We've been asked to bid for a national postal operator's tender for motors on its letter sorters: 5,000 a year for four years. It's a NEMA 34 step motor, 1.8 degrees a step, run without feedback. The drives are already there: two-phase, 3.5 A a phase, on 120 or 240 V mains. The cables stay too, so the motor needs the male half of the five-pin 7/8-16 UN miniature connector. A technician has to swap a motor without opening it, holding it in one hand, so 4.5 kg at most.

It bolts to the standard face: 82.6 mm square, 73 mm pilot no higher than 1.6 mm, four M5 bolts on a 98.4 mm circle. The belt pulleys have a 3/8 inch bore with a set screw and need 30.2 mm of shaft. We must offer 2.8 N m at stall, and speeds up to 2,800 rpm, where the load is light. The shaft has to bear 89 N sideways at 19 mm from the face and 44 N pushing in. Mostly it makes short moves below 300 rpm, up to 20 hours a day. Nothing hangs on it, so it may go free when the power is off. The bay is 185 mm deep behind the mounting plate, plug and cable included. The motor itself may reach 75 mm from the shaft's centre line; beyond that the aisle side is open. The halls reach 40 °C, with paper dust and the odd drip from cleaning, but no hoses.

Lowest price wins among the bids that comply, so aim for a factory cost of about 120 euros, with tooling spread over the contract. We have the usual motor works: machining, grinding, presses, winding, painting and assembly. Outside we can get forgings, extrusions, mouldings, castings of any sort, sintered parts, sheet metal, rubber, circuit boards and gears.

# The design

**What the sorter asks of the shaft**

The hard numbers are 2.8 N m at 3.5 A, in a bay 185 mm deep. The belt's 89 N acts 19 mm in front of the face, so it loads the front bearing with more than its own value. The push of 44 N must not shift the rotor. Nothing hangs on the shaft, so there is no brake, and the drives use no encoder.

The bolt circle limits the body. An M5 socket head is 8.5 mm across, so on a 98.4 mm circle its inner edge lies 44.95 mm from the axis. A round body of 86 mm, 43.2 mm in radius at the drafted front bell, leaves room for it.

**Torque from length**

A hybrid motor with 50 rotor teeth gives 200 steps a turn. Eight poles stand 45 degrees apart, or 6.25 tooth pitches, so each change of phase moves the rotor a quarter pitch, 1.8 degrees.

One long stack would need only one magnet. But in a 91 mm core that magnet would feed two 44 mm segments, 3.4 times the tooth length of a 13 mm one, and the teeth would be starved. I use three stacks, each with a 39 x 16.1 x 3 mm neodymium ring between two 13 mm segments. The estimate is 3.0 N m, still to be tested. Two stacks would give about 2.0 N m, too little. A fourth adds 31 mm and takes the motor to 197 mm, too long for the bay.

**A winding for the drives that exist**

Each pole has 28 turns of 0.85 mm wire, and a phase's four coils are in series. Two parallel pairs would run better at speed, but would halve the ampere-turns at 3.5 A. A coil takes 6.6 m of wire, so a phase has 4 x 6.6 x 0.0172 / 0.567 = 0.8 ohm. Both phases lose 2 x 3.5² x 0.8 = 20 W cold, about 25 W hot.

Speed pays for this. At 2,800 rpm the current alternates at 2,333 Hz, where an estimated 10 mH is about 147 ohm. A 340 V supply then drives a sine wave of 2.3 A peak at most, before the motor's own voltage is counted. I expect about a third of the stall torque there.

Polyester liners stand 3.5 mm out of each slot, and polyester wedges close the mouths. Moulded glass-filled nylon insulators guide the end turns. Sixteen coil tails would be slow and risky to splice by hand, so they are soldered into a ring board that carries a latching header.

**Holding a 0.1 mm air gap**

The rotor is 42 mm across in a 42.2 mm bore. The magnets pull it sideways, by an estimated 9 kN per mm off centre, so the shaft must be stiffer than that. Over the 118.5 mm between bearing centres, a plain 10 mm bar gives 76.8EI/L³ = 4.4 kN/mm, and the rotor would snap to the stator. At 16 mm the same sum gives 29 kN/mm, or about 24 with the keyway and slim ends. The shaft is stainless 303, which is practically non-magnetic and doesn't short the magnets.

The stator is bonded into a steel tube, whose front and rear registers and core seat are bored in one chucking. Bare laminations clamped between the ends would save the tube, but leave the sheet edges open to drips and the ends without a common bore. The front bell and rear housing centre on 3 mm spigots. Spring pins only clock them, in 4 mm holes, and so don't fight the spigots.

Spigots and registers are turned within a band of 0.022 mm, with 0.01 mm of mean play, so a pair has 0.032 mm at most. The commoner band of 0.035 mm with 0.02 mm of play would allow 0.055 mm. A motor with every fit at its loosest would then lose 0.097 mm of its gap, and another 0.003 mm to the belt, and could rub. The closer fit saves 0.0115 mm on the radius, and as the magnets' pull adds to any offset, 0.0115 x 24 / (24 - 9) = 0.018 mm of the gap.

**Belt pull and push**

The belt puts 89 x 144 / 118.5 = 108 N on the front bearing, and in the loosest motor the magnets add 9,000 x 0.079 / 2 = 356 N. A 6200 with a dynamic rating of about 5 kN bears that for (5,000 / 464)³ = 1,250 million turns, about 69,000 hours at 300 rpm. The shaft is weakest at the 9.4 mm relief beside that bearing's shoulder: 27 MPa in bending and 17 MPa in torsion. The magnets can add 20 MPa of bending. Even tripled for the notch, these make 166 MPa together, against about 240 MPa for 303 in fatigue.

Both bearings stop on the shaft's own shoulders, so the stack's length has no part in the preload. A wave washer pushes the rotor forward with 65 N, more than the 44 N push. Fitting shims behind it, 0.2 mm in a motor of mean sizes, make up for the differences in length between motors. If a harder push moves the shaft 0.4 mm, its end meets the rear bearing wall. With the cover off, a 6 mm hole there lets a rod back up the shaft, should a tight pulley need pressing on in the workshop.

**Where the plug goes**

A receptacle on the rear face is simplest to wire. Even with the wiring room halved, it would end about 166 mm behind the face and leave 19 mm for plug and cable bend. So it stands on a pad at the side, 146 mm behind the face. Its G1/2 thread is parallel and sealed by a flat gasket.

Four phase wires run in service loops to the latching plug, and the earth wire goes to a bare post in the housing. The loops let the plug come out past the rim when the cover is off.

**Tools worth buying for 20,000 motors**

- **Front bell:** pressure die-cast in A380, then turned and drilled. It is thin and ribbed, and opens in a plain two-part die.
- **Rear housing:** gravity die-cast in A356. Its pad is about 12 mm deep round the port thread, where pressure die-casting would risk pores. A slide forms the pad.
- **Laminations:** stamped from 0.5 mm M400-50A and locked into packs in the die. Sheet of 0.35 mm would lose less at speed but needs over 40% more strokes. Fast runs are short, so the price decides for 0.5 mm. One rotor sheet serves both polarities, because its tab stands a quarter pitch off a gap and the south packs are turned over.
- **Cover and stack spacers:** stamped aluminium. Gasket, liners, wedges and label are die-cut.
- **Shaft, shell and collar:** turned, and the shaft's seats are ground.

Bearings, magnets, screws, pins, washers, shims, receptacle and connectors are bought.

**Assembly and service**

The core is insulated, wound, wedged, fitted with its board and varnished, then bonded into the shell and honed. The rotor is bonded, ground and washed while its magnets are still blank, so it collects no swarf, and gets its bearings. Rotor, shell and both ends are then measured for the end room, and the shims that it asks for go into the rear housing, under the washer. The housing goes on over the header, the rotor goes in from the front, the bell follows, and four M4 x 120 screws close the motor. One pulse then magnetises it. Receptacle, earth lug, plug, cover and label come last. The motor shouldn't be taken apart in the field; a swap is four bolts, one plug and the pulley.

**Check against the tender**

- **Mounting face, shaft, connector, 1.8 degrees:** met with 82.6 mm square, 5.6 mm holes on 98.4 mm, a 9.52 x 30.2 mm shaft and five male pins. But the pilot is drawn at the full 1.6 mm and still needs a tolerance that only goes down. The cables' pin order must be asked for.
- **Depth 185 mm:** met, 166.4 mm over the cover's screw heads, with the plug at the side.
- **Reach 75 mm:** met, 66.4 mm at the receptacle.
- **Mass 4.5 kg:** met by estimate. The design figure is 3.8 kg, and the parts add up to about 4.0 kg. Bells and cover take 0.34 kg of that; in cast iron they would add nearly 0.6 kg, and the parts' sum would break the limit.
- **2.8 N m at 3.5 A:** to be tested; the estimated margin is only 7%, and hot magnets lose about 0.1% of their flux per kelvin. If it falls short, the segments must grow into the bay's spare 18.6 mm.
- **2,800 rpm:** to be tested, above all on 120 V, where 170 V would drive half the current. The buyer has yet to name the torque needed there.
- **44 N push:** met at the preload of 65 N; to be tested on motors at the ends of their tolerances. The washer loses about 65 N per mm, and the length tolerances can add up to 0.35 mm of extra room, which would leave only about 42 N, too little. So each motor's end room is measured with its bearings on, and fitting shims are laid behind the washer until it is pressed to 2 mm or less.
- **89 N side load:** met for shaft and bearings, to be tested for the air gap. Play, run-out and bow take about 0.02 mm of it, but 0.079 mm with every fit at its loosest. The belt bends the rotor by another 0.003 mm, which leaves such a motor about 0.018 mm.
- **Duty at 40 °C:** to be tested. I expect windings near 100 °C and a body too hot to touch. The label, drawn without its print, carries a hot-surface warning that tells the technician to let the motor cool or wear heat-resistant gloves. Long runs above 300 rpm may have to be held to half duty. That stays open until we know how long such runs last.
- **Dust and drips:** to be tested. Cover and receptacle have gaskets; the shaft has only a narrow gap and a shielded bearing.
- **Free when off, swapped unopened:** met.
- **120 euros at 5,000 a year:** not costed; parts, labour and tooling must be added up before the bid. The shared rotor sheet, 0.5 mm steel, cast ends and the board serve it. Gauging every motor's end room and turning the spigots closely add to the cost.

design.py (build123d, millimetres) builds the pieces and their assembly, and ends with product, the parts list, where each made piece names the folder of its shop programs. Its other words: bodies: what moves as one, the first standing still; joins: how the copies of a body hold; joints: a tree, each at 0 in the pose drawn; flexible: thin and springy; cables: drawn only; order: each copy with the way it comes from, and how far; show: about six seconds of the product at work; stands: false if it is held, hung or bolted down; mounted: what a wall, door or bench holds; carries: the load of its use; yearly: how many are made in a year; spec: the ratings, loads, sizes and flows of such a product; drives: what moves each axis; tools: tool points with their payload; tolerances: datums, sizes and fits that matter, by piece. Part 1 of 2:

FILE: design.py
"""Round-body NEMA 34 hybrid step motor: three stacks, series wound, five-pin quick-disconnect."""
import math

from build123d import *


# Motor frame: z runs along the shaft from the flange face to the rear, y points to the receptacle.

# Mounting face, NEMA 34
FLANGE = 82.6
FLANGE_T = 4.8
FLANGE_CORNER = 3.5
MOUNT_CIRCLE = 98.4
MOUNT_HOLE = 5.6
PILOT_D = 73  # NEMA 34 pilot
PILOT_H = 1.6
PILOT_RELIEF, PILOT_RELIEF_W = 0.2, 2.5  # in the face at the pilot's root, so that a square-edged plate seats
SHAFT_D = 9.52  # 3/8 inch
SHAFT_OUT = 30.2
FLAT_DEPTH = 0.8
FLAT_L = 25.4

# Body
BODY_D = 86
FRONT_SEAM = 12.4
REAR_SEAM = 118
REAR_FACE = 161
SEAM_CHAMFER = 0.3
BELL_DRAFT = 1
SADDLE_START = 119  # where the housing's taper sinks below the saddle
HOUSING_REAR_D = 83.6
PAD_FRONT = 129.5
PAD_W = 28.6
PAD_TOP = 50.4
SADDLE_W = 39
SADDLE_END = 146.5
PORT_Z = 146
PORT_D = 20.96
PORT_PITCH = 25.4 / 14
COVER_T = 1.5
COVER_CIRCLE = 72
COVER_ANGLES = (30, 150, 270)
COVER_SCREW_D, COVER_SCREW_L, COVER_HOLE = 3, 10, 3.4
COVER_TAP, COVER_DRILL = 8.5, 10.5  # depths
GASKET_T, GASKET_GAP = 1, 0.65  # closed-cell foam, free and squeezed by 35%
COVER_Z = REAR_FACE + GASKET_GAP
STOP_D, GASKET_HOLE = 5.4, 5.6  # bare collars round the screws stop the cover and earth it
GASKET_BORE, GASKET_EAR = 75.6, 5.8
LABEL_FRONT, LABEL_W, LABEL_T, LABEL_CORNER = 80, 33.5, 0.15, 3
LABEL_L = 52  # round the body

# Castings, inside
STOCK, HOUSING_STOCK = 0.5, 1  # machining stock on the front bell and on the rear housing
OUTER_DRAFT, INNER_DRAFT, HOUSING_DRAFT = 1.5, 3, 2
CAST_FILLET, WALL_BLEND = 1, 2.5
LEAD_IN = 0.4  # chamfer at seats and spigots
SPIGOT_L, SPIGOT_PLAY = 3, 0.01  # mean play of H6/js6; the thin shell gives where a pair is tight, and warmth tightens a loose one
BELL_ROOM_D = 78
HUB_D, HUB_LIP = 37, 0.5  # round each bearing, and how far it stands past it
LIP_BORE, LIP_RELIEF = 24, 0.6  # the lip touches the outer ring only
SHAFT_HOLE = 11
RIB_T, RIB_TOP = 2.5, 6.5  # they lie between the end turns
WEB_FRONT, WEB_T = 132, 3  # the rear bearing wall
WEB_HOLE = 6  # lets a rod back the shaft up while a pulley is pressed on
SPRUE_FACE_D, SPRUE_FACE_DEPTH = 18, 0.2  # spot face where the sprue stood
WIRING_ROOM_D = 77
COVER_BOSS_D = 9
POST_X, POST_D, POST_TOP = 23, 8, 143  # post for the earth lug
POST_TAP, POST_DRILL, POST_SCREW_L = 7.5, 9.5, 8
PORT_CORE_D, PORT_CORE_FLOOR = 17, 40.5

# Tie screws
TIE_CIRCLE, TIE_D, TIE_L, TIE_THREAD, TIE_HOLE = 75, 4, 120, 14, 4.5
TIE_HEAD_BORE, TIE_HEAD_DEPTH = 8.5, 3.4
TIE_BOSS_D, BELL_BOSS_D = 8, 7.5  # tapped at the rear, plain at the front; both stay 2.5 clear of live copper
TIE_SEAT_D, TIE_SEAT_TOP = 12, 4.6
TIE_TAP, TIE_DRILL = 10, 12.3  # depths
DIAGONALS = (45, 135, 225, 315)

# Spring pins ISO 8752 3 x 20, one in each end of the core on the tie circle: they clock the front bell and the rear housing
CLOCK_D, CLOCK_L, CLOCK_IN, CLOCK_WALL, CLOCK_SLOT = 3, 20, 7, 0.6, 0.4
CLOCK_FREE = 3.5  # outside the core a pin springs open to this at most, and leans toward its slot; it is drawn closed all along
CLOCK_HOLE = CLOCK_FREE + 0.5  # clears that open end, so that bell and housing slip on and centre on their spigots alone
CLOCK_ANGLE, CLOCK_DEPTH = 270, 9.5
BOSS_ANGLES = (*DIAGONALS, CLOCK_ANGLE)
COUNTERSINK = 0.5  # leads pins and tie screws into their holes

# Bearings 6200 and their preload
BEARING_BORE, BEARING_D, BEARING_W, BEARING_SPLIT, BEARING_EDGE = 10, 30, 9, 16.4, 0.3
BALL_D, BALL_CIRCLE = 4.8, 20
FRONT_BEARING_Z = 2
POCKET_D = 30.01  # middle of H7, so that the outer rings slide
WAVE_D, WAVE_BORE, WAVE_T, WAVE_HIGH = 29.8, 23, 0.4, 2  # 3 high when free; 65 N as fitted, 1.5 x the rated thrust
WAVE_PRESS = 0.1  # its crests are drawn so far into ring and shim
SHIM_D, SHIM_BORE, SHIM_T = 29.8, 22, 0.3  # DIN 988, a hard seat for the wave washer
FIT_SHIM_T = 0.2  # behind that seat, at mean sizes; each motor gets what its gauged end room asks for
END_FLOAT = 0.4  # then a pushed shaft's end meets the wall, with the wave washer at 91 N and still elastic
REAR_BEARING_Z = WEB_FRONT - FIT_SHIM_T - SHIM_T - WAVE_HIGH - BEARING_W

# Rotor: three stacks of a north segment, a magnet and a south segment
SHEET_T = 0.5  # laminations
LOCK_D, LOCK_H = 2, 0.25  # half-sheared pegs by which the die locks each sheet to the next
ROTOR_LOCK_CIRCLE = 28
MARK_D, MARK_ANGLE = 2.5, 20  # a hole on one side of the tab tells which way a pack faces
TEETH, ROTOR_D, AIR_GAP = 50, 42, 0.1  # play, run-out and the shaft's bow under magnetic pull take 0.02 of the gap, 0.079 with every fit at its loosest
TOOTH_PITCH = 360 / TEETH
GAP_W, GAP_DEPTH = 1.5, 1.1  # between two teeth
STACKS, SEGMENT_SHEETS = 3, 26  # every magnet has its north side toward the flange
MAGNET_D, MAGNET_BORE, MAGNET_T = 39, 16.1, 3
SPACER_T = 2
ROTOR_BORE, BOND_PLAY = 16, 0.02
KEYWAY_W, KEYWAY_FLOOR, TAB_PLAY = 4, 6.5, 0.01
TAB_TIP = 6.7
SHOULDER_D = 19  # stops the first pack
ABUTMENT_D, ABUTMENT_L = 16, 2  # touches the front bearing's inner ring only
COLLAR_D, COLLAR_FLANGE, COLLAR_L = 24, 2, 6  # it ends 3.8 short of the bearing, room for the packs' tolerance
SEAT_D = 10.004  # middle of k5, for bearings of C3 clearance
RELIEF_W, RELIEF_DEPTH = 1.5, 0.3
CENTRE_D = 2.5  # 60 degree centre holes
SEGMENT_L = SEGMENT_SHEETS * SHEET_T
STACK_PITCH = 2 * SEGMENT_L + MAGNET_T + SPACER_T
CORE_L = STACKS * STACK_PITCH - SPACER_T
CORE_FRONT = (FRONT_SEAM + REAR_SEAM - CORE_L) / 2
CORE_REAR = CORE_FRONT + CORE_L
SHOULDER_Z = FRONT_BEARING_Z + BEARING_W
SHAFT_END = WEB_FRONT - END_FLOAT

# Stator
SHELL_BORE, SHELL_LAND, SHELL_RELIEF = 83, 82, 2  # the step between them stops the core
STATOR_D = SHELL_BORE - BOND_PLAY
STATOR_BORE = ROTOR_D + 2 * AIR_GAP
STATOR_SHEETS = round(CORE_L / SHEET_T)
POLES, POLE_TEETH, POLE_W = 8, 5, 8
POLE_PITCH = 360 / POLES
SHOE_ANGLE = (POLE_TEETH - 1 + 0.43) * TOOTH_PITCH / 2  # a tooth is 0.43 of its pitch
SHOE_BACK, SLOT_FLOOR, SLOT_CORNER = 23.5, 33, 0.75
PEG_HOLE, PEG_D, PEG_L = 3, 2.8, 3
LINER_T, LINER_LIP, LINER_CUFF = 0.25, 3.2, 3.5  # the lips leave 4.7 for the needle; the cuffs give 3.6 of creepage to the iron
LINER_L = CORE_L + 2 * LINER_CUFF
WEDGE_T, WEDGE_PLAY = 0.25, 0.1  # laps both lips after winding, for 3.5 of creepage at the mouth
COIL_FOOT = SHOE_BACK + LINER_T + WEDGE_T + WEDGE_PLAY
INSULATOR_D, INSULATOR_T, INSULATOR_BORE, INSULATOR_FILLET, MOULD_DRAFT = 81, 1.5, 43.8, 0.4, 1
INSULATOR_PLAY = 0.15  # round the liners
NOSE_END, CHEEK_H, CHEEK_W, CHEEK_RIB, RIM_H, RIM_T, NOTCH_W = 31.6, 15.3, 12, 4, 3, 1.3, 5.2
NOSE_H = LINER_CUFF + POLE_W / 2 + LINER_T
LEDGE_W, LEDGE_T, LEDGE_REACH, LEDGE_Z = 8, 1, 0.7, LINER_CUFF + 0.1  # over each slot's floor, it stops the liner's end
PILLAR_CIRCLE, PILLAR_D, PILLAR_PEG, PILLAR_HOLE = 69.6, 3.4, 2, 2.2  # three pillars carry and clock the board

# Winding: one enamelled wire of 28 turns on each pole, laid by a 2.5 needle; in series 0.8 ohm and 10 mH a phase
WIRE_D, ENAMEL_T, WIRE_PITCH = 0.85, 0.02, 0.9  # the copper, and the film round it
COIL_LAYERS = (range(6, -1, -1), range(1, 7), range(5, -1, -1), range(1, 7), (5, 4, 3))  # the lanes of each layer's turns, counted from the pole shoe
START_LANE = 7
START, FINISH = 0, -1

# Connection board: a ring on the rear insulator that takes all sixteen tails, joins the poles and carries the header
BOARD_D, BOARD_BORE, BOARD_T, BOARD_NOTCH = 74, 43, 1.6, 10.4
BOARD_Z = CORE_REAR + CHEEK_H
TAIL_HOLE, TAIL_PROUD = 1.1, 0.8
TAIL_L = CHEEK_H + BOARD_T + TAIL_PROUD - LINER_CUFF

# Header and plug: Mini-Fit Jr., 2 x 2, keyed and latched; heights from the board
HEADER_POLE, HEADER_R, HEADER_ASIDE = 4, 28.5, -1.8  # midway between that pole's tails
HEADER_W, HEADER_H, CONTACT_PITCH, HEADER_ROWS = 9.6, 12.8, 4.2, 5.5
CONTACT_D, CONTACT_TOP, HEADER_TAIL, HEADER_HOLE = 1.1, 10, 3.5, 1.4
SILO_W, SILO_L, SILO_KEY, SILO_PLAY, PLUG_H = 3.6, 9.6, 1, 0.1, 10
RAMP_W, RAMP_H, RAMP_FOOT, LATCH_T, LATCH_BITE = 3.4, 1.4, 9.6, 1.1, 0.7
SOCKET_D, SOCKET_L, CRIMP_DEPTH = 2.8, 14.5, 3
WINDOW_D = 16  # in the bearing wall, round the header

# Receptacle: 7/8-16 UN miniature type, five male pins; heights from the pad
STEM_L = 11
HEX_AF, HEX_FOOT, HEX_TOP, HEX_ANGLE = 25.4, 1, 5.5, -14
SEAL_D, SEAL_BORE, SEAL_T = 25, 21, 1.2  # gasket under the hexagon, squeezed by a sixth
NECK_D = 20.2
THREAD_D, THREAD_PITCH, THREAD_FOOT, THREAD_TURNS = 22.2, 25.4 / 16, 10.6, 3
RECEPTACLE_H = 16
INSERT_D, INSERT_BORE, INSERT_TOP = 17.6, 15, 15.4
INSERT_FLOOR, KEY_W = 4, 2
PIN_D, PIN_CIRCLE, PIN_TOP, EARTH_LEAD = 2, 8.4, 15, 1  # the earth pin makes contact first
PIN_TAIL = 1.5  # the pigtails are moulded in, but drawn on a short bare tail

# Bands about the drawn sizes, for the fits that keep the air gap and the end float, and for the NEMA 34 faces
POCKET_BAND, SEAT_BAND = [-0.01, 0.011], [-0.003, 0.003]  # 30 H7 and 10 k5
SPIGOT_BAND = [-0.011, 0.011]  # grade 6, on the spigots and on the shell's registers
POCKET_ZONE = 0.025  # each pocket is coaxial with its spigot within this
SHORT_BAND, LONG_BAND = 0.05, 0.1  # either way along the axis: on steps, and over the length of shell and shaft
PILOT_BAND, SHAFT_BAND = [-0.05, 0.05], [-0.008, 0.005]

# Wiring
LUG_D, LUG_HOLE, LUG_T, LUG_NECK, LUG_BARREL, LUG_BARREL_L, LUG_SLEEVE, LUG_SLEEVE_L = 8, 4.3, 0.75, 7, 3.3, 4.8, 4.3, 10
LUG_ANGLE = 270
PIGTAIL_D, PIGTAIL_BENDS = 2.2, (6.8, 9.4)  # 18 AWG; the plug's near and far row
LOOP_Y = -10  # where the service loop turns; it lets the plug come out behind the rim

# Pan head screws ISO 7045 (head across, head high) and lock washers DIN 127 B (bore, across, thick)
PAN_HEAD = {3: (5.6, 2.4), 4: (8, 3.1)}
LOCK_WASHER = {3: (3.1, 6.2, 0.8), 4: (4.1, 7.6, 0.9)}

ON_BASE = (Align.CENTER, Align.CENTER, Align.MIN)
FROM_TOP = (Align.CENTER, Align.CENTER, Align.MAX)


def tan(degrees):
    return math.tan(math.radians(degrees))


def polar(radius, degrees):
    return radius * math.cos(math.radians(degrees)), radius * math.sin(math.radians(degrees))


def ring_of(diameter, angles, z=0):
    return [(*polar(diameter / 2, a), z) for a in angles]


def section(points):
    """A half section (radius, z) to revolve about z."""
    with BuildSketch(Plane.XZ) as sketch:
        Polygon(*points, align=None)
    return sketch.sketch


def circles_at(part, z, radius=None):
    edges = part.edges().filter_by(GeomType.CIRCLE).filter_by_position(Axis.Z, z - 0.001, z + 0.001)
    return edges if radius is None else edges.filter_by(lambda e: abs(e.radius - radius) < 0.001)


# ---------------------------------------------------------------- housing

# Turned faces (radius, z), shared with the lathe programs
FRONT_SPIGOT_R = (SHELL_LAND - SPIGOT_PLAY) / 2
FRONT_SPIGOT_END = FRONT_SEAM + SPIGOT_L
FRONT_HUB_END = SHOULDER_Z + HUB_LIP
BELL_FACE = [(PILOT_D / 2 - LEAD_IN, -PILOT_H), (PILOT_D / 2, LEAD_IN - PILOT_H), (PILOT_D / 2, PILOT_RELIEF),
             (PILOT_D / 2 + PILOT_RELIEF_W, 0), (FLANGE * 0.72, 0)]
BELL_SPIGOT = [(FRONT_SPIGOT_R - LEAD_IN, FRONT_SPIGOT_END), (FRONT_SPIGOT_R, FRONT_SPIGOT_END - LEAD_IN), (FRONT_SPIGOT_R, FRONT_SEAM),
               (BODY_D / 2 - SEAM_CHAMFER, FRONT_SEAM), (BODY_D / 2 + 1, FRONT_SEAM - SEAM_CHAMFER - 1)]
BELL_POCKET = [(POCKET_D / 2 + LEAD_IN + 1, FRONT_HUB_END + 1), (POCKET_D / 2, FRONT_HUB_END - LEAD_IN), (POCKET_D / 2, FRONT_BEARING_Z),
               (LIP_BORE / 2, FRONT_BEARING_Z), (LIP_BORE / 2, FRONT_BEARING_Z - LIP_RELIEF), (SHAFT_HOLE / 2, FRONT_BEARING_Z - LIP_RELIEF)]
REAR_SPIGOT_R = (SHELL_BORE - SPIGOT_PLAY) / 2
REAR_SPIGOT_END = REAR_SEAM - SPIGOT_L
REAR_HUB_END = REAR_BEARING_Z - HUB_LIP
HOUSING_SPIGOT = [(REAR_SPIGOT_R - LEAD_IN, REAR_SPIGOT_END), (REAR_SPIGOT_R, REAR_SPIGOT_END + LEAD_IN), (REAR_SPIGOT_R, REAR_SEAM),
                  (BODY_D / 2 - SEAM_CHAMFER, REAR_SEAM), (BODY_D / 2 + 1, REAR_SEAM + SEAM_CHAMFER + 1)]
HOUSING_POCKET = [(POCKET_D / 2 + LEAD_IN + 1, REAR_HUB_END - 1), (POCKET_D / 2, REAR_HUB_END + LEAD_IN), (POCKET_D / 2, WEB_FRONT), (WEB_HOLE / 2, WEB_FRONT)]
TAP_DRILL = {3: 2.5, 4: 3.3}
DRILL_POINT = 140
CLOCK_AT = polar(TIE_CIRCLE / 2, CLOCK_ANGLE)
HEADER = Rot(0, 0, HEADER_POLE * POLE_PITCH) * Pos(HEADER_R, HEADER_ASIDE)


def cast_room(diameter, mouth, floor, slope, boss_circle, boss_angles, boss_d):
    """The room that a die's core forms: drafted, with screw bosses blended into its wall."""
    with BuildPart() as room:
        with BuildSketch(Plane.XY.offset(mouth)) as outline:
            Circle(diameter / 2)
            with Locations(*ring_of(boss_circle, boss_angles)):
                Circle(boss_d / 2, mode=Mode.SUBTRACT)
            fillet(outline.vertices().filter_by(lambda v: abs(v.Y) > 0.01), WALL_BLEND)
        extrude(amount=floor - mouth)
        walls = room.faces().filter_by(GeomType.CYLINDER)
        draft(walls, Plane((0, 0, mouth), z_dir=(0, 0, floor - mouth)), slope)
        fillet(room.faces().sort_by(Axis.Z)[0 if floor < mouth else -1].edges(), CAST_FILLET)
    return room.part


def cast_boss(diameter, height):
    """A drafted boss on z = 0 with a fillet at its root."""
    root = diameter / 2 + height * tan(OUTER_DRAFT)
    with BuildPart() as boss:
        with BuildSketch(Plane.XZ) as profile:
            Polygon((0, -STOCK), (root + 1.2, -STOCK), (root + 1.2, 0), (root, 0), (diameter / 2, height), (0, height), align=None)
            fillet(profile.vertices().sort_by_distance((root, 0))[0], CAST_FILLET)
        revolve(axis=Axis.Z)
    return boss.part


def cored_hole(diameter, depth, slope=INNER_DRAFT):
    """The room of a tapered core pin, from z = 0 downward."""
    with BuildPart() as pin:
        Cone(diameter / 2 - depth * tan(slope), diameter / 2, depth, align=FROM_TOP)
        fillet(pin.edges().filter_by(GeomType.CIRCLE).sort_by(Axis.Z)[0], CAST_FILLET - 0.2)
    return pin.part


def front_bell_casting():
    """The front bell as it leaves the die, which parts at the flange face."""
    r, spigot = BODY_D / 2, SHELL_LAND / 2 + STOCK
    shoulder, mouth, hub_top = FRONT_SEAM + STOCK, FRONT_SEAM + SPIGOT_L + STOCK, FRONT_HUB_END
    with BuildPart() as casting:
        with BuildSketch(Plane.XY.offset(-STOCK)):
            RectangleRounded(FLANGE, FLANGE, FLANGE_CORNER)
        extrude(amount=FLANGE_T + STOCK, taper=OUTER_DRAFT)
        fillet(casting.faces().sort_by(Axis.Z)[-1].edges(), 0.6)
        revolve(section([
            (0, -PILOT_H - STOCK), (PILOT_D / 2 + STOCK - 0.1, -PILOT_H - STOCK), (PILOT_D / 2 + STOCK, -STOCK),
            (r + shoulder * tan(BELL_DRAFT), -STOCK), (r, shoulder), (spigot, shoulder), (spigot - 0.1, mouth), (0, mouth),
        ]), Axis.Z)
        ear_roots = circles_at(casting, FLANGE_T).filter_by(lambda e: e.radius > r)
        fillet(ear_roots, CAST_FILLET)
        add(cast_room(BELL_ROOM_D, mouth, FRONT_BEARING_Z, INNER_DRAFT, TIE_CIRCLE, BOSS_ANGLES, BELL_BOSS_D), mode=Mode.SUBTRACT)
        with Locations((0, 0, FRONT_BEARING_Z)):
            add(cast_boss(HUB_D, hub_top - FRONT_BEARING_Z))
        with Locations(*ring_of(TIE_CIRCLE - 1.5, DIAGONALS, FRONT_BEARING_Z - STOCK)):  # seats of the screw heads
            Cone(TIE_SEAT_D / 2, TIE_SEAT_D / 2 - 0.3, TIE_SEAT_TOP - FRONT_BEARING_Z + STOCK, align=ON_BASE)
        with BuildSketch(Plane.XY.offset(FRONT_BEARING_Z - STOCK)):  # ribs from the hub to the wall
            with PolarLocations((HUB_D + BELL_ROOM_D) / 4, 4, start_angle=POLE_PITCH / 2):
                Rectangle((BELL_ROOM_D - HUB_D) / 2 + 2, RIB_T + 0.5)
        extrude(amount=RIB_TOP - FRONT_BEARING_Z + STOCK, taper=INNER_DRAFT)
        fillet(casting.edges().filter_by(GeomType.LINE).filter_by_position(Axis.Z, FRONT_BEARING_Z - 0.001, FRONT_BEARING_Z + 0.001), 0.6)
        with Locations((0, 0, hub_top)):
            add(cored_hole(BEARING_D - 0.6, BEARING_W), mode=Mode.SUBTRACT)
        with Locations(*ring_of(TIE_CIRCLE, DIAGONALS, mouth)):
            add(cored_hole(TIE_HOLE - 0.5, 10, 2), mode=Mode.SUBTRACT)
        with Locations((*CLOCK_AT, mouth)):
            add(cored_hole(CLOCK_HOLE - 0.3, 8, 2), mode=Mode.SUBTRACT)
        with Locations(*[Location(p, (180, 0, 0)) for p in ring_of(TIE_CIRCLE, DIAGONALS, -PILOT_H - STOCK)]):
            add(cored_hole(TIE_HEAD_BORE - 0.6, PILOT_H + TIE_HEAD_DEPTH), mode=Mode.SUBTRACT)
    return casting.part


def countersink(d):
    """The lead-in of a hole that runs from z = 0 downward."""
    with BuildPart() as cone:
        Cone(0, d / 2 + COUNTERSINK, d / 2 + COUNTERSINK, align=FROM_TOP)
    return cone.part


def clock_hole():
    """The blind hole for a spring pin, from z = 0 downward."""
    r = CLOCK_HOLE / 2
    with BuildPart() as hole:
        revolve(section([(0, 0), (r, 0), (r, -CLOCK_DEPTH), (0, -CLOCK_DEPTH - r / tan(DRILL_POINT / 2))]), Axis.Z)
        add(countersink(CLOCK_HOLE))
    return hole.part


def make_front_bell():
    casting = front_bell_casting()
    with BuildPart() as bell:
        add(casting)
        revolve(section([(0, -PILOT_H), *BELL_FACE, (BELL_FACE[-1][0], -5), (0, -5)]), Axis.Z, mode=Mode.SUBTRACT)
        revolve(section([(0, FRONT_SPIGOT_END), *BELL_SPIGOT, (BELL_SPIGOT[-1][0], 20), (0, 20)]), Axis.Z, mode=Mode.SUBTRACT)
        revolve(section([(0, BELL_POCKET[0][1]), *BELL_POCKET, (SHAFT_HOLE / 2, -5), (0, -5)]), Axis.Z, mode=Mode.SUBTRACT)
        with Locations(*ring_of(MOUNT_CIRCLE, DIAGONALS)):
            Cylinder(MOUNT_HOLE / 2, 3 * FLANGE_T, mode=Mode.SUBTRACT)
        with Locations(*ring_of(TIE_CIRCLE, DIAGONALS, TIE_HEAD_DEPTH)):
            Cylinder(TIE_HOLE / 2, FRONT_SPIGOT_END, align=ON_BASE, mode=Mode.SUBTRACT)
            Cylinder(TIE_HEAD_BORE / 2, 2 * TIE_HEAD_DEPTH, align=FROM_TOP, mode=Mode.SUBTRACT)
        with Locations((*CLOCK_AT, FRONT_SPIGOT_END)):
            add(clock_hole(), mode=Mode.SUBTRACT)
    return bell.part


def tapped_hole(d, tap_depth, drill_depth):
    """A blind tapped hole from z = 0 downward, ending in the drill's point."""
    core = TAP_DRILL[d] / 2
    with BuildPart() as hole:
        revolve(section([(0, 0), (d / 2, 0), (d / 2, -tap_depth), (core, -tap_depth), (core, -drill_depth),
                         (0, -drill_depth - core / tan(DRILL_POINT / 2))]), Axis.Z)
    return hole.part


def rear_housing_casting():
    """The rear housing as it leaves the gravity die, which suits its solid pad; a slide forms pad, saddle and port."""
    r, spigot = BODY_D / 2, SHELL_BORE / 2 + HOUSING_STOCK
    mouth, shoulder, back, web_back = REAR_SPIGOT_END - HOUSING_STOCK, REAR_SEAM - HOUSING_STOCK, COVER_Z + HOUSING_STOCK, WEB_FRONT + WEB_T
    taper = (BODY_D - HOUSING_REAR_D) / 2 / (back - SADDLE_START)
    pad_plane = Plane((0, PAD_TOP + HOUSING_STOCK, 0), x_dir=(1, 0, 0), z_dir=(0, -1, 0))
    with BuildPart() as casting:
        with BuildSketch(Plane.XY.offset(shoulder)):  # saddle
            Circle(r)
            Rectangle(SADDLE_W, BODY_D, align=(Align.CENTER, Align.MIN), mode=Mode.INTERSECT)
        extrude(amount=SADDLE_END - shoulder)
        with BuildSketch(pad_plane):  # pad
            with Locations((0, PAD_FRONT)):
                RectangleRounded(PAD_W, back + 2 - PAD_FRONT, 0.6, align=(Align.CENTER, Align.MIN))
        extrude(amount=PAD_TOP - WIRING_ROOM_D / 2 + 3, taper=-OUTER_DRAFT)
        split(bisect_by=Plane.XY.offset(back), keep=Keep.BOTTOM)
        revolve(section([
            (0, mouth), (spigot - 0.1, mouth), (spigot, shoulder), (r + (SADDLE_START - shoulder) * taper, shoulder), (HOUSING_REAR_D / 2, back), (0, back),
        ]), Axis.Z)
        add(cast_room(BELL_ROOM_D, mouth, WEB_FRONT, HOUSING_DRAFT, TIE_CIRCLE, BOSS_ANGLES, TIE_BOSS_D), mode=Mode.SUBTRACT)
        add(cast_room(WIRING_ROOM_D, back, web_back, OUTER_DRAFT, COVER_CIRCLE, COVER_ANGLES, COVER_BOSS_D), mode=Mode.SUBTRACT)
        with Locations(Location((0, 0, WEB_FRONT), (180, 0, 0))):
            add(cast_boss(HUB_D, WEB_FRONT - REAR_HUB_END))
        with Locations((POST_X, 0, web_back)):
            add(cast_boss(POST_D, POST_TOP + HOUSING_STOCK - web_back))
        with Locations(Location((0, 0, REAR_HUB_END), (180, 0, 0))):
            add(cored_hole(BEARING_D - 2 * HOUSING_STOCK, WEB_FRONT - HOUSING_STOCK - REAR_HUB_END), mode=Mode.SUBTRACT)
        with Locations(*[Location(p, (180, 0, 0)) for p in ring_of(TIE_CIRCLE, BOSS_ANGLES, mouth)]):
            add(cored_hole(TAP_DRILL[TIE_D] - 0.3, 7, 2), mode=Mode.SUBTRACT)
        with Locations(Location((0, PAD_TOP + HOUSING_STOCK, PORT_Z), (-90, 0, 0))):
            add(cored_hole(PORT_CORE_D, PAD_TOP + HOUSING_STOCK - PORT_CORE_FLOOR, 2), mode=Mode.SUBTRACT)
    return casting.part


def make_rear_housing():
    casting = rear_housing_casting()
    with BuildPart() as housing:
        add(casting)
        revolve(section([(0, REAR_SPIGOT_END), *HOUSING_SPIGOT, (HOUSING_SPIGOT[-1][0], REAR_SEAM - 8), (0, REAR_SEAM - 8)]), Axis.Z, mode=Mode.SUBTRACT)
        revolve(section([(0, HOUSING_POCKET[0][1]), *HOUSING_POCKET, (WEB_HOLE / 2, POST_TOP), (0, POST_TOP)]), Axis.Z, mode=Mode.SUBTRACT)
        split(bisect_by=Plane.XY.offset(COVER_Z), keep=Keep.BOTTOM)
        with BuildSketch(Plane.XY.offset(REAR_FACE)):  # gasket face, leaving the cover's stops
            Circle(BODY_D)
            with Locations(*ring_of(COVER_CIRCLE, COVER_ANGLES)):
                Circle(STOP_D / 2, mode=Mode.SUBTRACT)
        extrude(amount=GASKET_T, mode=Mode.SUBTRACT)
        split(bisect_by=Plane((0, PAD_TOP, 0), z_dir=(0, 1, 0)), keep=Keep.BOTTOM)  # pad face
        with Locations(Location((0, PAD_TOP, PORT_Z), (-90, 0, 0))):
            Cylinder(PORT_D / 2, PAD_TOP - WIRING_ROOM_D / 2 + 4, align=FROM_TOP, mode=Mode.SUBTRACT)
        with Locations(*[Location(p, (180, 0, 0)) for p in ring_of(TIE_CIRCLE, DIAGONALS, REAR_SPIGOT_END)]):
            add(tapped_hole(TIE_D, TIE_TAP, TIE_DRILL), mode=Mode.SUBTRACT)
            add(countersink(TIE_D), mode=Mode.SUBTRACT)
        with Locations(Location((*CLOCK_AT, REAR_SPIGOT_END), (180, 0, 0))):
            add(clock_hole(), mode=Mode.SUBTRACT)
        with Locations(*ring_of(COVER_CIRCLE, COVER_ANGLES, COVER_Z)):
            add(tapped_hole(COVER_SCREW_D, COVER_TAP, COVER_DRILL), mode=Mode.SUBTRACT)
        with Locations((POST_X, 0, POST_TOP)):
            Cylinder(POST_D / 2 + 1, 2 * HOUSING_STOCK, align=ON_BASE, mode=Mode.SUBTRACT)  # spot face: bare metal for the earth lug
            add(tapped_hole(TIE_D, POST_TAP, POST_DRILL), mode=Mode.SUBTRACT)
        with Locations((0, 0, WEB_FRONT + WEB_T - SPRUE_FACE_DEPTH)):
            Cylinder(SPRUE_FACE_D / 2, WEB_T, align=ON_BASE, mode=Mode.SUBTRACT)
        with Locations(Pos(0, 0, WEB_FRONT + WEB_T / 2) * HEADER):
            Cylinder(WINDOW_D / 2, 2 * WEB_T, mode=Mode.SUBTRACT)
    return housing.part


SHELL_INSIDE = [(SHELL_BORE / 2 + LEAD_IN, REAR_SEAM), (SHELL_BORE / 2, REAR_SEAM - LEAD_IN),
                (SHELL_BORE / 2, CORE_FRONT + SHELL_RELIEF), (SHELL_BORE / 2 + 0.2, CORE_FRONT + SHELL_RELIEF / 2), (SHELL_BORE / 2 + 0.2, CORE_FRONT),  # relief at the core's stop
                (SHELL_LAND / 2, CORE_FRONT), (SHELL_LAND / 2, FRONT_SEAM + LEAD_IN), (SHELL_LAND / 2 + LEAD_IN, FRONT_SEAM)]


def make_shell():
    with BuildPart() as shell:
        revolve(section([*SHELL_INSIDE, (BODY_D / 2, FRONT_SEAM), (BODY_D / 2, REAR_SEAM)]), Axis.Z)
        chamfer(circles_at(shell, FRONT_SEAM, BODY_D / 2) + circles_at(shell, REAR_SEAM, BODY_D / 2), SEAM_CHAMFER)
    return shell.part


def make_rear_cover():
    with BuildPart() as cover:
        with BuildSketch():
            Circle(HOUSING_REAR_D / 2)
            with Locations(*ring_of(COVER_CIRCLE, COVER_ANGLES)):
                Circle(COVER_HOLE / 2, mode=Mode.SUBTRACT)
        extrude(amount=COVER_T)
    return cover.part


def make_cover_gasket():
    with BuildPart() as gasket:
        with BuildSketch() as outline:
            Circle(HOUSING_REAR_D / 2)
            Circle(GASKET_BORE / 2, mode=Mode.SUBTRACT)
            with Locations(*ring_of(COVER_CIRCLE, COVER_ANGLES)):
                Circle(GASKET_EAR)
            fillet(outline.vertices().filter_by(lambda v: abs(v.Y) > 0.01), WALL_BLEND)
            with Locations(*ring_of(COVER_CIRCLE, COVER_ANGLES)):
                Circle(GASKET_HOLE / 2, mode=Mode.SUBTRACT)
        extrude(amount=GASKET_T)
    return gasket.part


def make_label():
    """The rating label, wrapped about z with its middle on +y. Its print, with the hot-surface warning, isn't drawn."""
    middle = BODY_D / 2 + LABEL_T / 2
    side, corner = (middle * math.sin((LABEL_L / 2 - inset) / middle) for inset in (0, LABEL_CORNER))
    with BuildPart() as label:
        add(ring(BODY_D + 2 * LABEL_T, BODY_D, LABEL_W))
        with BuildSketch(Plane.XZ.shift_origin((0, 0, LABEL_W / 2))):  # its outline from above, where the round corners look narrower
            Rectangle(2 * side, LABEL_W - 2 * LABEL_CORNER)
            Rectangle(2 * corner, LABEL_W)
            with GridLocations(2 * corner, LABEL_W - 2 * LABEL_CORNER, 2, 2):
                Ellipse(side - corner, LABEL_CORNER)
        extrude(amount=-BODY_D, mode=Mode.INTERSECT)
    return label.part


# ---------------------------------------------------------------- stator

def across_slot(points):
    """Points beside the pole on +x, followed by their mirror images beside the next pole."""
    return points + [polar(math.hypot(x, y), POLE_PITCH - math.degrees(math.atan2(y, x))) for x, y in reversed(points)]


def slot_corners(inset=0):
    """The slot between the pole on +x and the next one, from mouth to mouth; inset makes it smaller."""
    back, side = SHOE_BACK + inset, POLE_W / 2 + inset
    cos, sin = polar(1, POLE_PITCH / 2)
    return across_slot([polar(ROTOR_D / 2 - 1, SHOE_ANGLE), (back, back * tan(SHOE_ANGLE)), (back, side), ((SLOT_FLOOR - inset - side * sin) / cos, side)])


def slot_sketch(inset=0):
    corners = slot_corners(inset)
    with BuildSketch() as slot:
        Polygon(*corners, align=None)
        fillet([slot.vertices().sort_by_distance(c)[0] for c in corners[2:6]], SLOT_CORNER - inset)
    return slot.sketch


STATOR_GAP_ANGLES = [pole * POLE_PITCH + (k + 1 - POLE_TEETH / 2) * TOOTH_PITCH for pole in range(POLES) for k in range(POLE_TEETH - 1)]
PEG_ANGLES = (0, 90, 180)  # the insulators' pegs and pillars; the fourth hole takes the spring pin
SLOT_ANGLES = [(pole + 0.5) * POLE_PITCH for pole in range(POLES)]
STATOR_LOCKS = ring_of(TIE_CIRCLE, SLOT_ANGLES)


def locked_sheet(outline, locks):
    """A lamination with a peg above and a pit below at each lock."""
    with BuildPart() as sheet:
        extrude(outline, amount=SHEET_T)
        with Locations(*locks):
            Cylinder(LOCK_D / 2, SHEET_T + LOCK_H, align=ON_BASE)
            Cylinder(LOCK_D / 2, LOCK_H, align=ON_BASE, mode=Mode.SUBTRACT)
    return sheet.part


def end_sheet(outline, locks):
    """The lamination that ends a pack: its locks are pierced, so that it parts from the next pack."""
    with BuildPart() as sheet:
        extrude(outline, amount=SHEET_T)
        with Locations(*locks):
            Cylinder(LOCK_D / 2, SHEET_T, align=ON_BASE, mode=Mode.SUBTRACT)
    return sheet.part


def stator_outline():
    slot = slot_sketch()
    with BuildSketch() as outline:
        Circle(STATOR_D / 2)
        Circle(STATOR_BORE / 2, mode=Mode.SUBTRACT)
        with PolarLocations(0, POLES):
            add(slot, mode=Mode.SUBTRACT)
        with Locations(*[Location(polar(STATOR_BORE / 2, a), a) for a in STATOR_GAP_ANGLES]):
            SlotOverall(2 * GAP_DEPTH, GAP_W, mode=Mode.SUBTRACT)
        with Locations(*ring_of(TIE_CIRCLE, DIAGONALS)):
            Circle(TIE_HOLE / 2, mode=Mode.SUBTRACT)
        with Locations(*ring_of(TIE_CIRCLE, (*PEG_ANGLES, CLOCK_ANGLE))):
            Circle(PEG_HOLE / 2, mode=Mode.SUBTRACT)
    return outline.sketch


def make_stator_lamination():
    return locked_sheet(stator_outline(), STATOR_LOCKS)


def make_stator_end_lamination():
    return end_sheet(stator_outline(), STATOR_LOCKS)


def make_slot_liner():
    """Folded film that lines one slot. Its lips pass the pole shoes' tips and its cuffs the core's ends."""
    outside, inside = (across_slot([(SHOE_BACK + inset, POLE_W / 2 + LINER_LIP), *slot_corners(inset)[2:4]]) for inset in (0, LINER_T))
    with BuildPart() as liner:
        with BuildSketch() as film:
            Polygon(*outside, *reversed(inside), align=None)
            for corners, radius in ((outside, SLOT_CORNER), (inside, SLOT_CORNER - LINER_T)):
                fillet([film.vertices().sort_by_distance(c)[0] for c in corners[1:-1]], radius)
        extrude(amount=LINER_L, dir=(0, 0, 1))
    return liner.part


WEDGE_BACK, WEDGE_EDGE = SHOE_BACK + LINER_T, POLE_W / 2 + SLOT_CORNER


def make_slot_wedge():
    """Creased film that is pushed in between the liner's lips and the wound coils, and shuts the slot's mouth."""
    inside, outside = (across_slot([(x, WEDGE_EDGE), (x, x * tan(POLE_PITCH / 2))]) for x in (WEDGE_BACK, WEDGE_BACK + WEDGE_T))
    with BuildPart() as wedge:
        with BuildSketch() as film:
            Polygon(*inside[:2], inside[3], outside[3], outside[1], outside[0], align=None)
            for corners, radius in ((outside, SLOT_CORNER), (inside, SLOT_CORNER - WEDGE_T)):
                fillet(film.vertices().sort_by_distance(corners[1])[0], radius)
        extrude(amount=LINER_L, dir=(0, 0, 1))
    return wedge.part


def nose_section(x, inset=0):
    """The insulator's round-topped nose that the wire bends over, cut at x; inset gives its core."""
    foot = POLE_W / 2 - INSULATOR_PLAY - inset
    rise = NOSE_H - inset - foot
    side = foot - rise * tan(MOULD_DRAFT)
    with BuildSketch(Plane.YZ.offset(x)) as nose:
        with BuildLine():
            Polyline((-side, rise), (-foot, 0), (foot, 0), (side, rise))
            TangentArc((side, rise), (-side, rise), tangent=(side - foot, rise))
        make_face()
    return nose.sketch


def liner_stop():
    """A wall behind a slot's floor on +x, with a ledge over the liner's end."""
    floor, top, lean = SLOT_FLOOR + INSULATOR_PLAY, LEDGE_Z + LEDGE_T, LEDGE_Z * tan(MOULD_DRAFT)
    with BuildPart() as stop:
        with BuildSketch():
            with Locations((floor + INSULATOR_T, 0)):
                Rectangle(INSULATOR_T + INSULATOR_PLAY + LEDGE_REACH, LEDGE_W, align=(Align.MAX, Align.CENTER))
        extrude(amount=top, taper=MOULD_DRAFT)
        with BuildSketch(Plane.XZ):
            Polygon((0, 0), (floor + lean, 0), (floor, LEDGE_Z), (0, LEDGE_Z), align=None)
        extrude(amount=LEDGE_W, both=True, mode=Mode.SUBTRACT)
    return stop.part


def make_end_insulator():
    """Lies on the core's end at z = 0, keeps the end turns off the iron and stops the liners. The rear one carries the board."""
    slot, mouth, back = slot_sketch(-INSULATOR_PLAY), slot_sketch(-INSULATOR_PLAY - LEAD_IN), SHOE_BACK - INSULATOR_PLAY
    nose, core, stop = nose_section(back - LINER_T), nose_section(COIL_FOOT, INSULATOR_T), liner_stop()
    with BuildPart() as lead_in:
        loft([mouth, Pos(0, 0, LEAD_IN) * slot], ruled=True)
    with BuildPart() as pole:
        with BuildSketch():  # cheek that keeps the turns off the rotor; its rib keeps them out of the wedge's way
            with Locations((INSULATOR_BORE / 2, 0)):
                Rectangle(back - INSULATOR_BORE / 2, CHEEK_W, align=(Align.MIN, Align.CENTER))
                Rectangle(COIL_FOOT - INSULATOR_BORE / 2, CHEEK_RIB, align=(Align.MIN, Align.CENTER))
        extrude(amount=CHEEK_H, taper=MOULD_DRAFT)
        extrude(nose, amount=NOSE_END - back + LINER_T, dir=(1, 0, 0))
        extrude(core, amount=NOSE_END - COIL_FOOT - INSULATOR_T, dir=(1, 0, 0), mode=Mode.SUBTRACT)  # cored from below
        fillet(pole.edges().filter_by(GeomType.CIRCLE).filter_by(lambda e: 2 < e.radius < 3), INSULATOR_FILLET)
    with BuildPart() as insulator:
        outer = INSULATOR_D / 2
        revolve(section([(INSULATOR_BORE / 2, 0), (outer, 0), (outer - RIM_H * tan(MOULD_DRAFT), RIM_H), (outer - RIM_T, RIM_H),
                         (outer - RIM_T - 0.1, INSULATOR_T), (INSULATOR_BORE / 2, INSULATOR_T)]), Axis.Z)
        fillet(circles_at(insulator, INSULATOR_T).sort_by(SortBy.RADIUS)[-1], INSULATOR_FILLET)
        with BuildSketch():
            with PolarLocations(0, POLES):
                add(slot)
                with Locations((back, 0)):
                    Rectangle(NOSE_END - back - INSULATOR_T / 2, POLE_W + 2, align=(Align.MIN, Align.CENTER))
        extrude(amount=RIM_H, mode=Mode.SUBTRACT)
        with PolarLocations(0, POLES):
            add(pole.part)
        with PolarLocations(0, POLES, start_angle=POLE_PITCH / 2):
            add(stop)
        with PolarLocations(0, POLES):  # leads the liners' ends in
            add(lead_in.part, mode=Mode.SUBTRACT)
        with BuildSketch():  # notches for the tie screws and the spring pin
            with Locations(*[Location(polar(TIE_CIRCLE / 2 + NOTCH_W / 2, a), a) for a in BOSS_ANGLES]):
                SlotOverall(2 * NOTCH_W, NOTCH_W)
        extrude(amount=RIM_H, taper=-MOULD_DRAFT, mode=Mode.SUBTRACT)
        with Locations(*ring_of(PILLAR_CIRCLE, PEG_ANGLES)):
            Cone(PILLAR_D / 2 + CHEEK_H * tan(MOULD_DRAFT), PILLAR_D / 2, CHEEK_H, align=ON_BASE)
            Cylinder(PILLAR_PEG / 2, CHEEK_H + BOARD_T, align=ON_BASE)
        with Locations(*ring_of(TIE_CIRCLE, PEG_ANGLES)):
            Cylinder(PEG_D / 2, PEG_L, align=FROM_TOP)
        chamfer(circles_at(insulator, -PEG_L) + circles_at(insulator, CHEEK_H + BOARD_T), LEAD_IN)
    return insulator.part


def coil_path():
    """The straight legs of one strand round the pole on +x, each as its two ends. Half circles join them:
    those at the front step to the next lane, those at the rear climb to the next layer where a layer is full."""
    def leg(lane, layer, side):
        x, y = COIL_FOOT + (lane + 0.5) * WIRE_PITCH, side * (POLE_W / 2 + LINER_T + (layer + 0.5) * WIRE_PITCH)
        return [Vector(x, y, CORE_L + LINER_CUFF), Vector(x, y, -LINER_CUFF)][::side]

    legs, last = [], START_LANE
    for layer, lanes in enumerate(COIL_LAYERS):
        for lane in lanes:
            legs += [leg(last, layer, 1), leg(lane, layer, -1)]
            last = lane
    legs[0][0] += Vector(0, 0, TAIL_L)
    legs[-1][1] += Vector(0, 0, TAIL_L)
    return legs


def make_coil_strand():
    legs = coil_path()
    with BuildPart() as strand:
        with BuildLine() as centre:
            for (start, end), (onward, _) in zip(legs, legs[1:]):
                Line(start, end)
                TangentArc(end, onward, tangent=end - start)
            Line(*legs[-1])
        with BuildSketch(Plane(legs[0][0], z_dir=(0, 0, -1))):
            Circle(WIRE_D / 2 + ENAMEL_T)
        sweep(path=centre.wire())
    return strand.part


def tail(pole, which):
    """Where a pole's START or FINISH passes the board."""
    x, y, _ = coil_path()[which][which].rotate(Axis.Z, pole * POLE_PITCH)
    return x, y


# The header's contacts, as the side that each lies on (outward, along the board): A+, A-, B+, B-
CONTACTS = ((1, 1), (-1, 1), (-1, -1), (1, -1))
HEADER_PADS = [tuple((HEADER * Pos(u * HEADER_ROWS / 2, v * CONTACT_PITCH / 2)).position)[:2] for u, v in CONTACTS]
PHASE_POLES = ((4, 2, 0, 6), (3, 1, 7, 5))  # A and B, each in the order of its current; like ends are joined, so its poles alternate north and south


def make_connection_board():
    with BuildPart() as board:
        with BuildSketch():
            Circle(BOARD_D / 2)
            Circle(BOARD_BORE / 2, mode=Mode.SUBTRACT)
            with Locations(*ring_of(TIE_CIRCLE, BOSS_ANGLES)):
                Circle(BOARD_NOTCH / 2, mode=Mode.SUBTRACT)
            with Locations(*ring_of(PILLAR_CIRCLE, PEG_ANGLES)):
                Circle(PILLAR_HOLE / 2, mode=Mode.SUBTRACT)
            with Locations(*[tail(pole, which) for pole in range(POLES) for which in (START, FINISH)]):
                Circle(TAIL_HOLE / 2, mode=Mode.SUBTRACT)
            with Locations(*HEADER_PADS):
                Circle(HEADER_HOLE / 2, mode=Mode.SUBTRACT)
        extrude(amount=BOARD_T)
    return board.part


# ---------------------------------------------------------------- rotor

ROTOR_SEAT_R = (ROTOR_BORE - BOND_PLAY) / 2
KEYWAY_START = CORE_FRONT - 0.5  # middle of its round end
SHAFT_FRONT = [(SHAFT_D / 2 - 0.7, -SHAFT_OUT), (SHAFT_D / 2, 0.7 - SHAFT_OUT), (SHAFT_D / 2, 0), (SEAT_D / 2, 1), (SEAT_D / 2, SHOULDER_Z),
               (ABUTMENT_D / 2 - SEAM_CHAMFER, SHOULDER_Z), (ABUTMENT_D / 2, SHOULDER_Z + SEAM_CHAMFER), (ABUTMENT_D / 2, SHOULDER_Z + ABUTMENT_L),
               (SHOULDER_D / 2, SHOULDER_Z + ABUTMENT_L + (SHOULDER_D - ABUTMENT_D) / 2)]
SHAFT_REAR = [(SEAT_D / 2 - LEAD_IN, SHAFT_END), (SEAT_D / 2, SHAFT_END - LEAD_IN), (SEAT_D / 2, REAR_BEARING_Z), (ROTOR_SEAT_R - LEAD_IN, REAR_BEARING_Z),
              (ROTOR_SEAT_R, REAR_BEARING_Z - LEAD_IN), (ROTOR_SEAT_R, CORE_FRONT), (SHOULDER_D / 2 - SEAM_CHAMFER, CORE_FRONT), (SHOULDER_D / 2, CORE_FRONT - SEAM_CHAMFER)]
SHAFT_RELIEFS = [(SEAT_D / 2, SHOULDER_Z - RELIEF_W), (ROTOR_SEAT_R, CORE_FRONT), (SEAT_D / 2, REAR_BEARING_Z)]  # seat radius, front edge


def make_shaft():
    """Both bearings stop on its own shoulders, so the rotor's packs have no part in the preload."""
    centre_r, centre_depth = CENTRE_D / 2, CENTRE_D / 2 / tan(30)
    with BuildPart() as shaft:
        revolve(section([(0, centre_depth - SHAFT_OUT), (centre_r, -SHAFT_OUT), *SHAFT_FRONT, *reversed(SHAFT_REAR),
                         (centre_r, SHAFT_END), (0, SHAFT_END - centre_depth)]), Axis.Z)
        for radius, z in SHAFT_RELIEFS:
            with BuildSketch(Plane.XY.offset(z)):
                Circle(SHOULDER_D)
                Circle(radius - RELIEF_DEPTH, mode=Mode.SUBTRACT)
            extrude(amount=RELIEF_W, mode=Mode.SUBTRACT)
        with Locations((0, SHAFT_D / 2 - FLAT_DEPTH, -SHAFT_OUT)):  # flat for a set screw
            Box(SHAFT_D, SHAFT_D, FLAT_L, align=(Align.CENTER, Align.MIN, Align.MIN), mode=Mode.SUBTRACT)
        with BuildSketch(Plane.XZ.offset(-KEYWAY_FLOOR)):  # keyway for the laminations' tabs, open to the rear
            with Locations((0, (KEYWAY_START + SHAFT_END) / 2)):
                SlotCenterToCenter(SHAFT_END - KEYWAY_START, KEYWAY_W, rotation=90)
        extrude(amount=-SHOULDER_D, mode=Mode.SUBTRACT)
    return shaft.part


# The tab stands on +y, a quarter pitch off a gap, so a pack that is turned over has its teeth half a pitch on.
ROTOR_GAP_ANGLES = [90 + (k + 0.25) * TOOTH_PITCH for k in range(TEETH)]
ROTOR_LOCKS = ring_of(ROTOR_LOCK_CIRCLE, DIAGONALS)
MARK_AT = polar(ROTOR_LOCK_CIRCLE / 2, MARK_ANGLE)


def rotor_outline():
    with BuildSketch() as outline:
        Circle(ROTOR_D / 2)
        Circle(ROTOR_BORE / 2, mode=Mode.SUBTRACT)
        with Locations((0, TAB_TIP)):
            RectangleRounded(KEYWAY_W - TAB_PLAY, 3, 0.25, align=(Align.CENTER, Align.MIN))
        with Locations(MARK_AT):
            Circle(MARK_D / 2, mode=Mode.SUBTRACT)
        with Locations(*[Location(polar(ROTOR_D / 2, a), a) for a in ROTOR_GAP_ANGLES]):
            SlotOverall(2 * GAP_DEPTH, GAP_W, mode=Mode.SUBTRACT)
    return outline.sketch


def make_rotor_lamination():
    return locked_sheet(rotor_outline(), ROTOR_LOCKS)


def make_rotor_end_lamination():
    return end_sheet(rotor_outline(), ROTOR_LOCKS)


def ring(outside, bore, thickness, edge=0):
    with BuildPart() as part:
        with BuildSketch():
            Circle(outside / 2)
            Circle(bore / 2, mode=Mode.SUBTRACT)
        extrude(amount=thickness)
        if edge:
            chamfer(part.edges().filter_by(GeomType.CIRCLE), edge)
    return part.part


def make_ring_magnet():
    return ring(MAGNET_D, MAGNET_BORE, MAGNET_T, 0.2)


def make_stack_spacer():
    return ring(MAGNET_D, MAGNET_BORE, SPACER_T)


def make_rotor_collar():
    """Bonded on against the last pack, wherever that ends; it doesn't touch the bearing."""
    with BuildPart() as collar:
        Cylinder(COLLAR_D / 2, COLLAR_FLANGE, align=ON_BASE)
        Cylinder(SHOULDER_D / 2, COLLAR_L, align=ON_BASE)
        Cylinder(ROTOR_BORE / 2, COLLAR_L, align=ON_BASE, mode=Mode.SUBTRACT)
        chamfer(circles_at(collar, COLLAR_L) + circles_at(collar, COLLAR_FLANGE, COLLAR_D / 2) + circles_at(collar, 0, ROTOR_BORE / 2), SEAM_CHAMFER)
    return collar.part

# ---------------------------------------------------------------- bought parts

def make_bearing_inner_ring():
    with BuildPart() as inner:
        add(ring(BEARING_SPLIT, BEARING_BORE, BEARING_W))
        chamfer(inner.edges().filter_by(GeomType.CIRCLE).group_by(SortBy.RADIUS)[0], BEARING_EDGE)
        with Locations((0, 0, BEARING_W / 2)):
            Torus(BALL_CIRCLE / 2, BALL_D / 2 + 0.03, mode=Mode.SUBTRACT)  # raceway
    return inner.part


def make_bearing_outer_ring():
    """With balls, cage and shields."""
    with BuildPart() as outer:
        add(ring(BEARING_D, BEARING_SPLIT + 0.1, BEARING_W))
        chamfer(outer.edges().filter_by(GeomType.CIRCLE).group_by(SortBy.RADIUS)[-1], BEARING_EDGE)
        with Locations((0, 0, BEARING_W / 2)):
            Torus(BALL_CIRCLE / 2, BALL_D / 2)  # the balls as one ring
        with BuildSketch(Plane.XY, Plane.XY.offset(BEARING_W)):
            Circle(LIP_BORE / 2)
        extrude(amount=BEARING_EDGE, both=True, mode=Mode.SUBTRACT)
    return outer.part


def make_wave_washer():
    wave = (WAVE_HIGH - WAVE_T) / 2 + WAVE_PRESS
    rims = [Edge.make_spline([(*polar(d / 2, a), wave + polar(wave, 3 * a)[0]) for a in range(0, 360, 10)], periodic=True) for d in (WAVE_BORE, WAVE_D)]
    with BuildPart() as washer:
        extrude(Face.make_surface_from_curves(*rims), amount=WAVE_T, dir=(0, 0, 1))
    return washer.part


def make_shim():
    return ring(SHIM_D, SHIM_BORE, SHIM_T)


def make_fitting_shim():
    return ring(SHIM_D, SHIM_BORE, FIT_SHIM_T)


def make_spring_pin():
    with BuildPart() as pin:
        Cylinder(CLOCK_D / 2, CLOCK_L, align=ON_BASE)
        chamfer(pin.edges().filter_by(GeomType.CIRCLE), CLOCK_WALL / 2)
        Cylinder(CLOCK_D / 2 - CLOCK_WALL, CLOCK_L, align=ON_BASE, mode=Mode.SUBTRACT)
        Box(CLOCK_SLOT, CLOCK_D, CLOCK_L, align=(Align.CENTER, Align.MIN, Align.MIN), mode=Mode.SUBTRACT)
    return pin.part


def pan_screw(d, length):
    head_d, head_h = PAN_HEAD[d]
    with BuildPart() as screw:
        Cylinder(head_d / 2, head_h, align=ON_BASE)
        fillet(circles_at(screw, head_h), head_h / 2)
        Cylinder(d / 2, length, align=FROM_TOP)
        chamfer(circles_at(screw, -length), 0.12 * d)
        with BuildSketch(Plane.XY.offset(head_h)):  # cross recess
            Rectangle(d, d / 4)
            Rectangle(d / 4, d)
        extrude(amount=-0.6 * head_h, mode=Mode.SUBTRACT)
    return screw.part


def make_tie_screw():
    return pan_screw(TIE_D, TIE_L)


def make_cover_screw():
    return pan_screw(COVER_SCREW_D, COVER_SCREW_L)


def make_post_screw():
    return pan_screw(TIE_D, POST_SCREW_L)


def lock_washer(d):
    """Drawn pressed flat"""
    bore, outside, thickness = LOCK_WASHER[d]
    with BuildPart() as washer:
        add(ring(outside, bore, thickness))
        with Locations(Location((outside / 2, 0, thickness / 2), (30, 0, 0))):
            Box(outside / 2 + 1, 0.3, 4 * thickness, mode=Mode.SUBTRACT)
    return washer.part


def make_cover_washer():
    return lock_washer(COVER_SCREW_D)


def make_post_washer():
    return lock_washer(TIE_D)


def make_receptacle_shell():
    """G1/2 stem below z = 0, 7/8-16 UN coupling thread on top, its turns drawn as rings"""
    neck, crest, corner = NECK_D / 2, THREAD_D / 2, HEX_AF / math.sqrt(3)
    turns = [(r, THREAD_FOOT + (k + f) * THREAD_PITCH) for k in range(THREAD_TURNS) for r, f in ((crest, 0.42), (crest, 0.58), (neck + 0.1, 1))]
    with BuildPart() as shell:
        with BuildSketch(Plane.XY.offset(HEX_FOOT)):
            RegularPolygon(corner, 6, rotation=HEX_ANGLE + 30)
        extrude(amount=HEX_TOP - HEX_FOOT)
        revolve(section([(0, HEX_FOOT), (HEX_AF / 2 - 0.2, HEX_FOOT), (corner + 0.1, HEX_FOOT + 0.8), (corner + 0.1, HEX_TOP - 0.8),
                         (HEX_AF / 2 - 0.2, HEX_TOP), (0, HEX_TOP)]), Axis.Z, mode=Mode.INTERSECT)
        revolve(section([(0, -STEM_L), (PORT_D / 2 - 1, -STEM_L), (PORT_D / 2, 1 - STEM_L), (PORT_D / 2, HEX_TOP + 0.5), (neck, HEX_TOP + 1),
                         (neck, THREAD_FOOT), *turns, (neck - 0.2, RECEPTACLE_H), (0, RECEPTACLE_H)]), Axis.Z)
        Cylinder(INSERT_D / 2, 3 * RECEPTACLE_H, mode=Mode.SUBTRACT)
    return shell.part


def make_receptacle_gasket():
    return ring(SEAL_D, SEAL_BORE, SEAL_T)


PIN_ANGLES = (0, 72, 144, 216, 288)  # earth, then the four phase pins


def make_receptacle_insert():
    with BuildPart() as insert:
        with BuildSketch(Plane.XY.offset(-STEM_L)):
            Circle(INSERT_D / 2)
            with Locations(*ring_of(PIN_CIRCLE, PIN_ANGLES)):
                Circle(PIN_D / 2, mode=Mode.SUBTRACT)
        extrude(amount=STEM_L + INSERT_TOP)
        with BuildSketch(Plane.XY.offset(INSERT_FLOOR)):  # socket for the plug, with its key
            Circle(INSERT_BORE / 2)
            with Locations((-INSERT_BORE / 2, 0)):
                Circle(KEY_W / 2, mode=Mode.SUBTRACT)
        extrude(amount=INSERT_TOP, mode=Mode.SUBTRACT)
    return insert.part


def make_receptacle_pin():
    with BuildPart() as pin:
        with Locations((0, 0, PIN_TOP)):
            Cylinder(PIN_D / 2, PIN_TOP + STEM_L + PIN_TAIL, align=FROM_TOP)
        fillet(circles_at(pin, PIN_TOP), 0.45 * PIN_D)
    return pin.part


CONTACT_PLACES = [Pos(u * CONTACT_PITCH / 2, v * CONTACT_PITCH / 2) * Rot(0, 0, 180 * (u < 0)) for u, v in CONTACTS]
PLUG_TOP, SOCKET_FOOT = HEADER_H + PLUG_H, HEADER_H - SILO_L + 1


def silos(width):
    """The plug's four prongs; two on a diagonal have cut corners, so that it goes in one way only."""
    with BuildSketch() as prongs:
        for u, v in CONTACTS:
            with BuildSketch(mode=Mode.PRIVATE) as prong:
                Rectangle(width, width)
                if u == v:
                    chamfer(prong.vertices().group_by(Axis.X)[-1], SILO_KEY)
            with Locations((u * CONTACT_PITCH / 2, v * CONTACT_PITCH / 2)):
                add(prong.sketch)
    return prongs.sketch


def make_header_pin():
    """Its tail is cranked toward +x, to the board's wider row."""
    with BuildPart() as pin:
        with Locations((0, 0, 1)):
            Cylinder(CONTACT_D / 2, CONTACT_TOP - 1, align=ON_BASE)
        with Locations(((HEADER_ROWS - CONTACT_PITCH) / 2, 0, 2)):
            Cylinder(CONTACT_D / 2, HEADER_TAIL + 2, align=FROM_TOP)
    return pin.part


def make_header_housing():
    """Stands on the board at z = 0, with the latch's ramp toward -x."""
    side, pin, pockets = -HEADER_W / 2, make_header_pin(), Pos(0, 0, HEADER_H) * silos(SILO_W + SILO_PLAY)
    with BuildPart() as header:
        Box(HEADER_W, HEADER_W, HEADER_H, align=ON_BASE)
        with BuildSketch(Plane.XZ):
            Polygon((side, RAMP_FOOT), (side, HEADER_H), (side - RAMP_H, RAMP_FOOT + 0.5), (side - RAMP_H, RAMP_FOOT), align=None)
        extrude(amount=RAMP_W / 2, both=True)
        extrude(pockets, amount=SILO_L + SILO_PLAY, dir=(0, 0, -1), mode=Mode.SUBTRACT)
        with Locations(*CONTACT_PLACES):
            add(pin, mode=Mode.SUBTRACT)
    return header.part
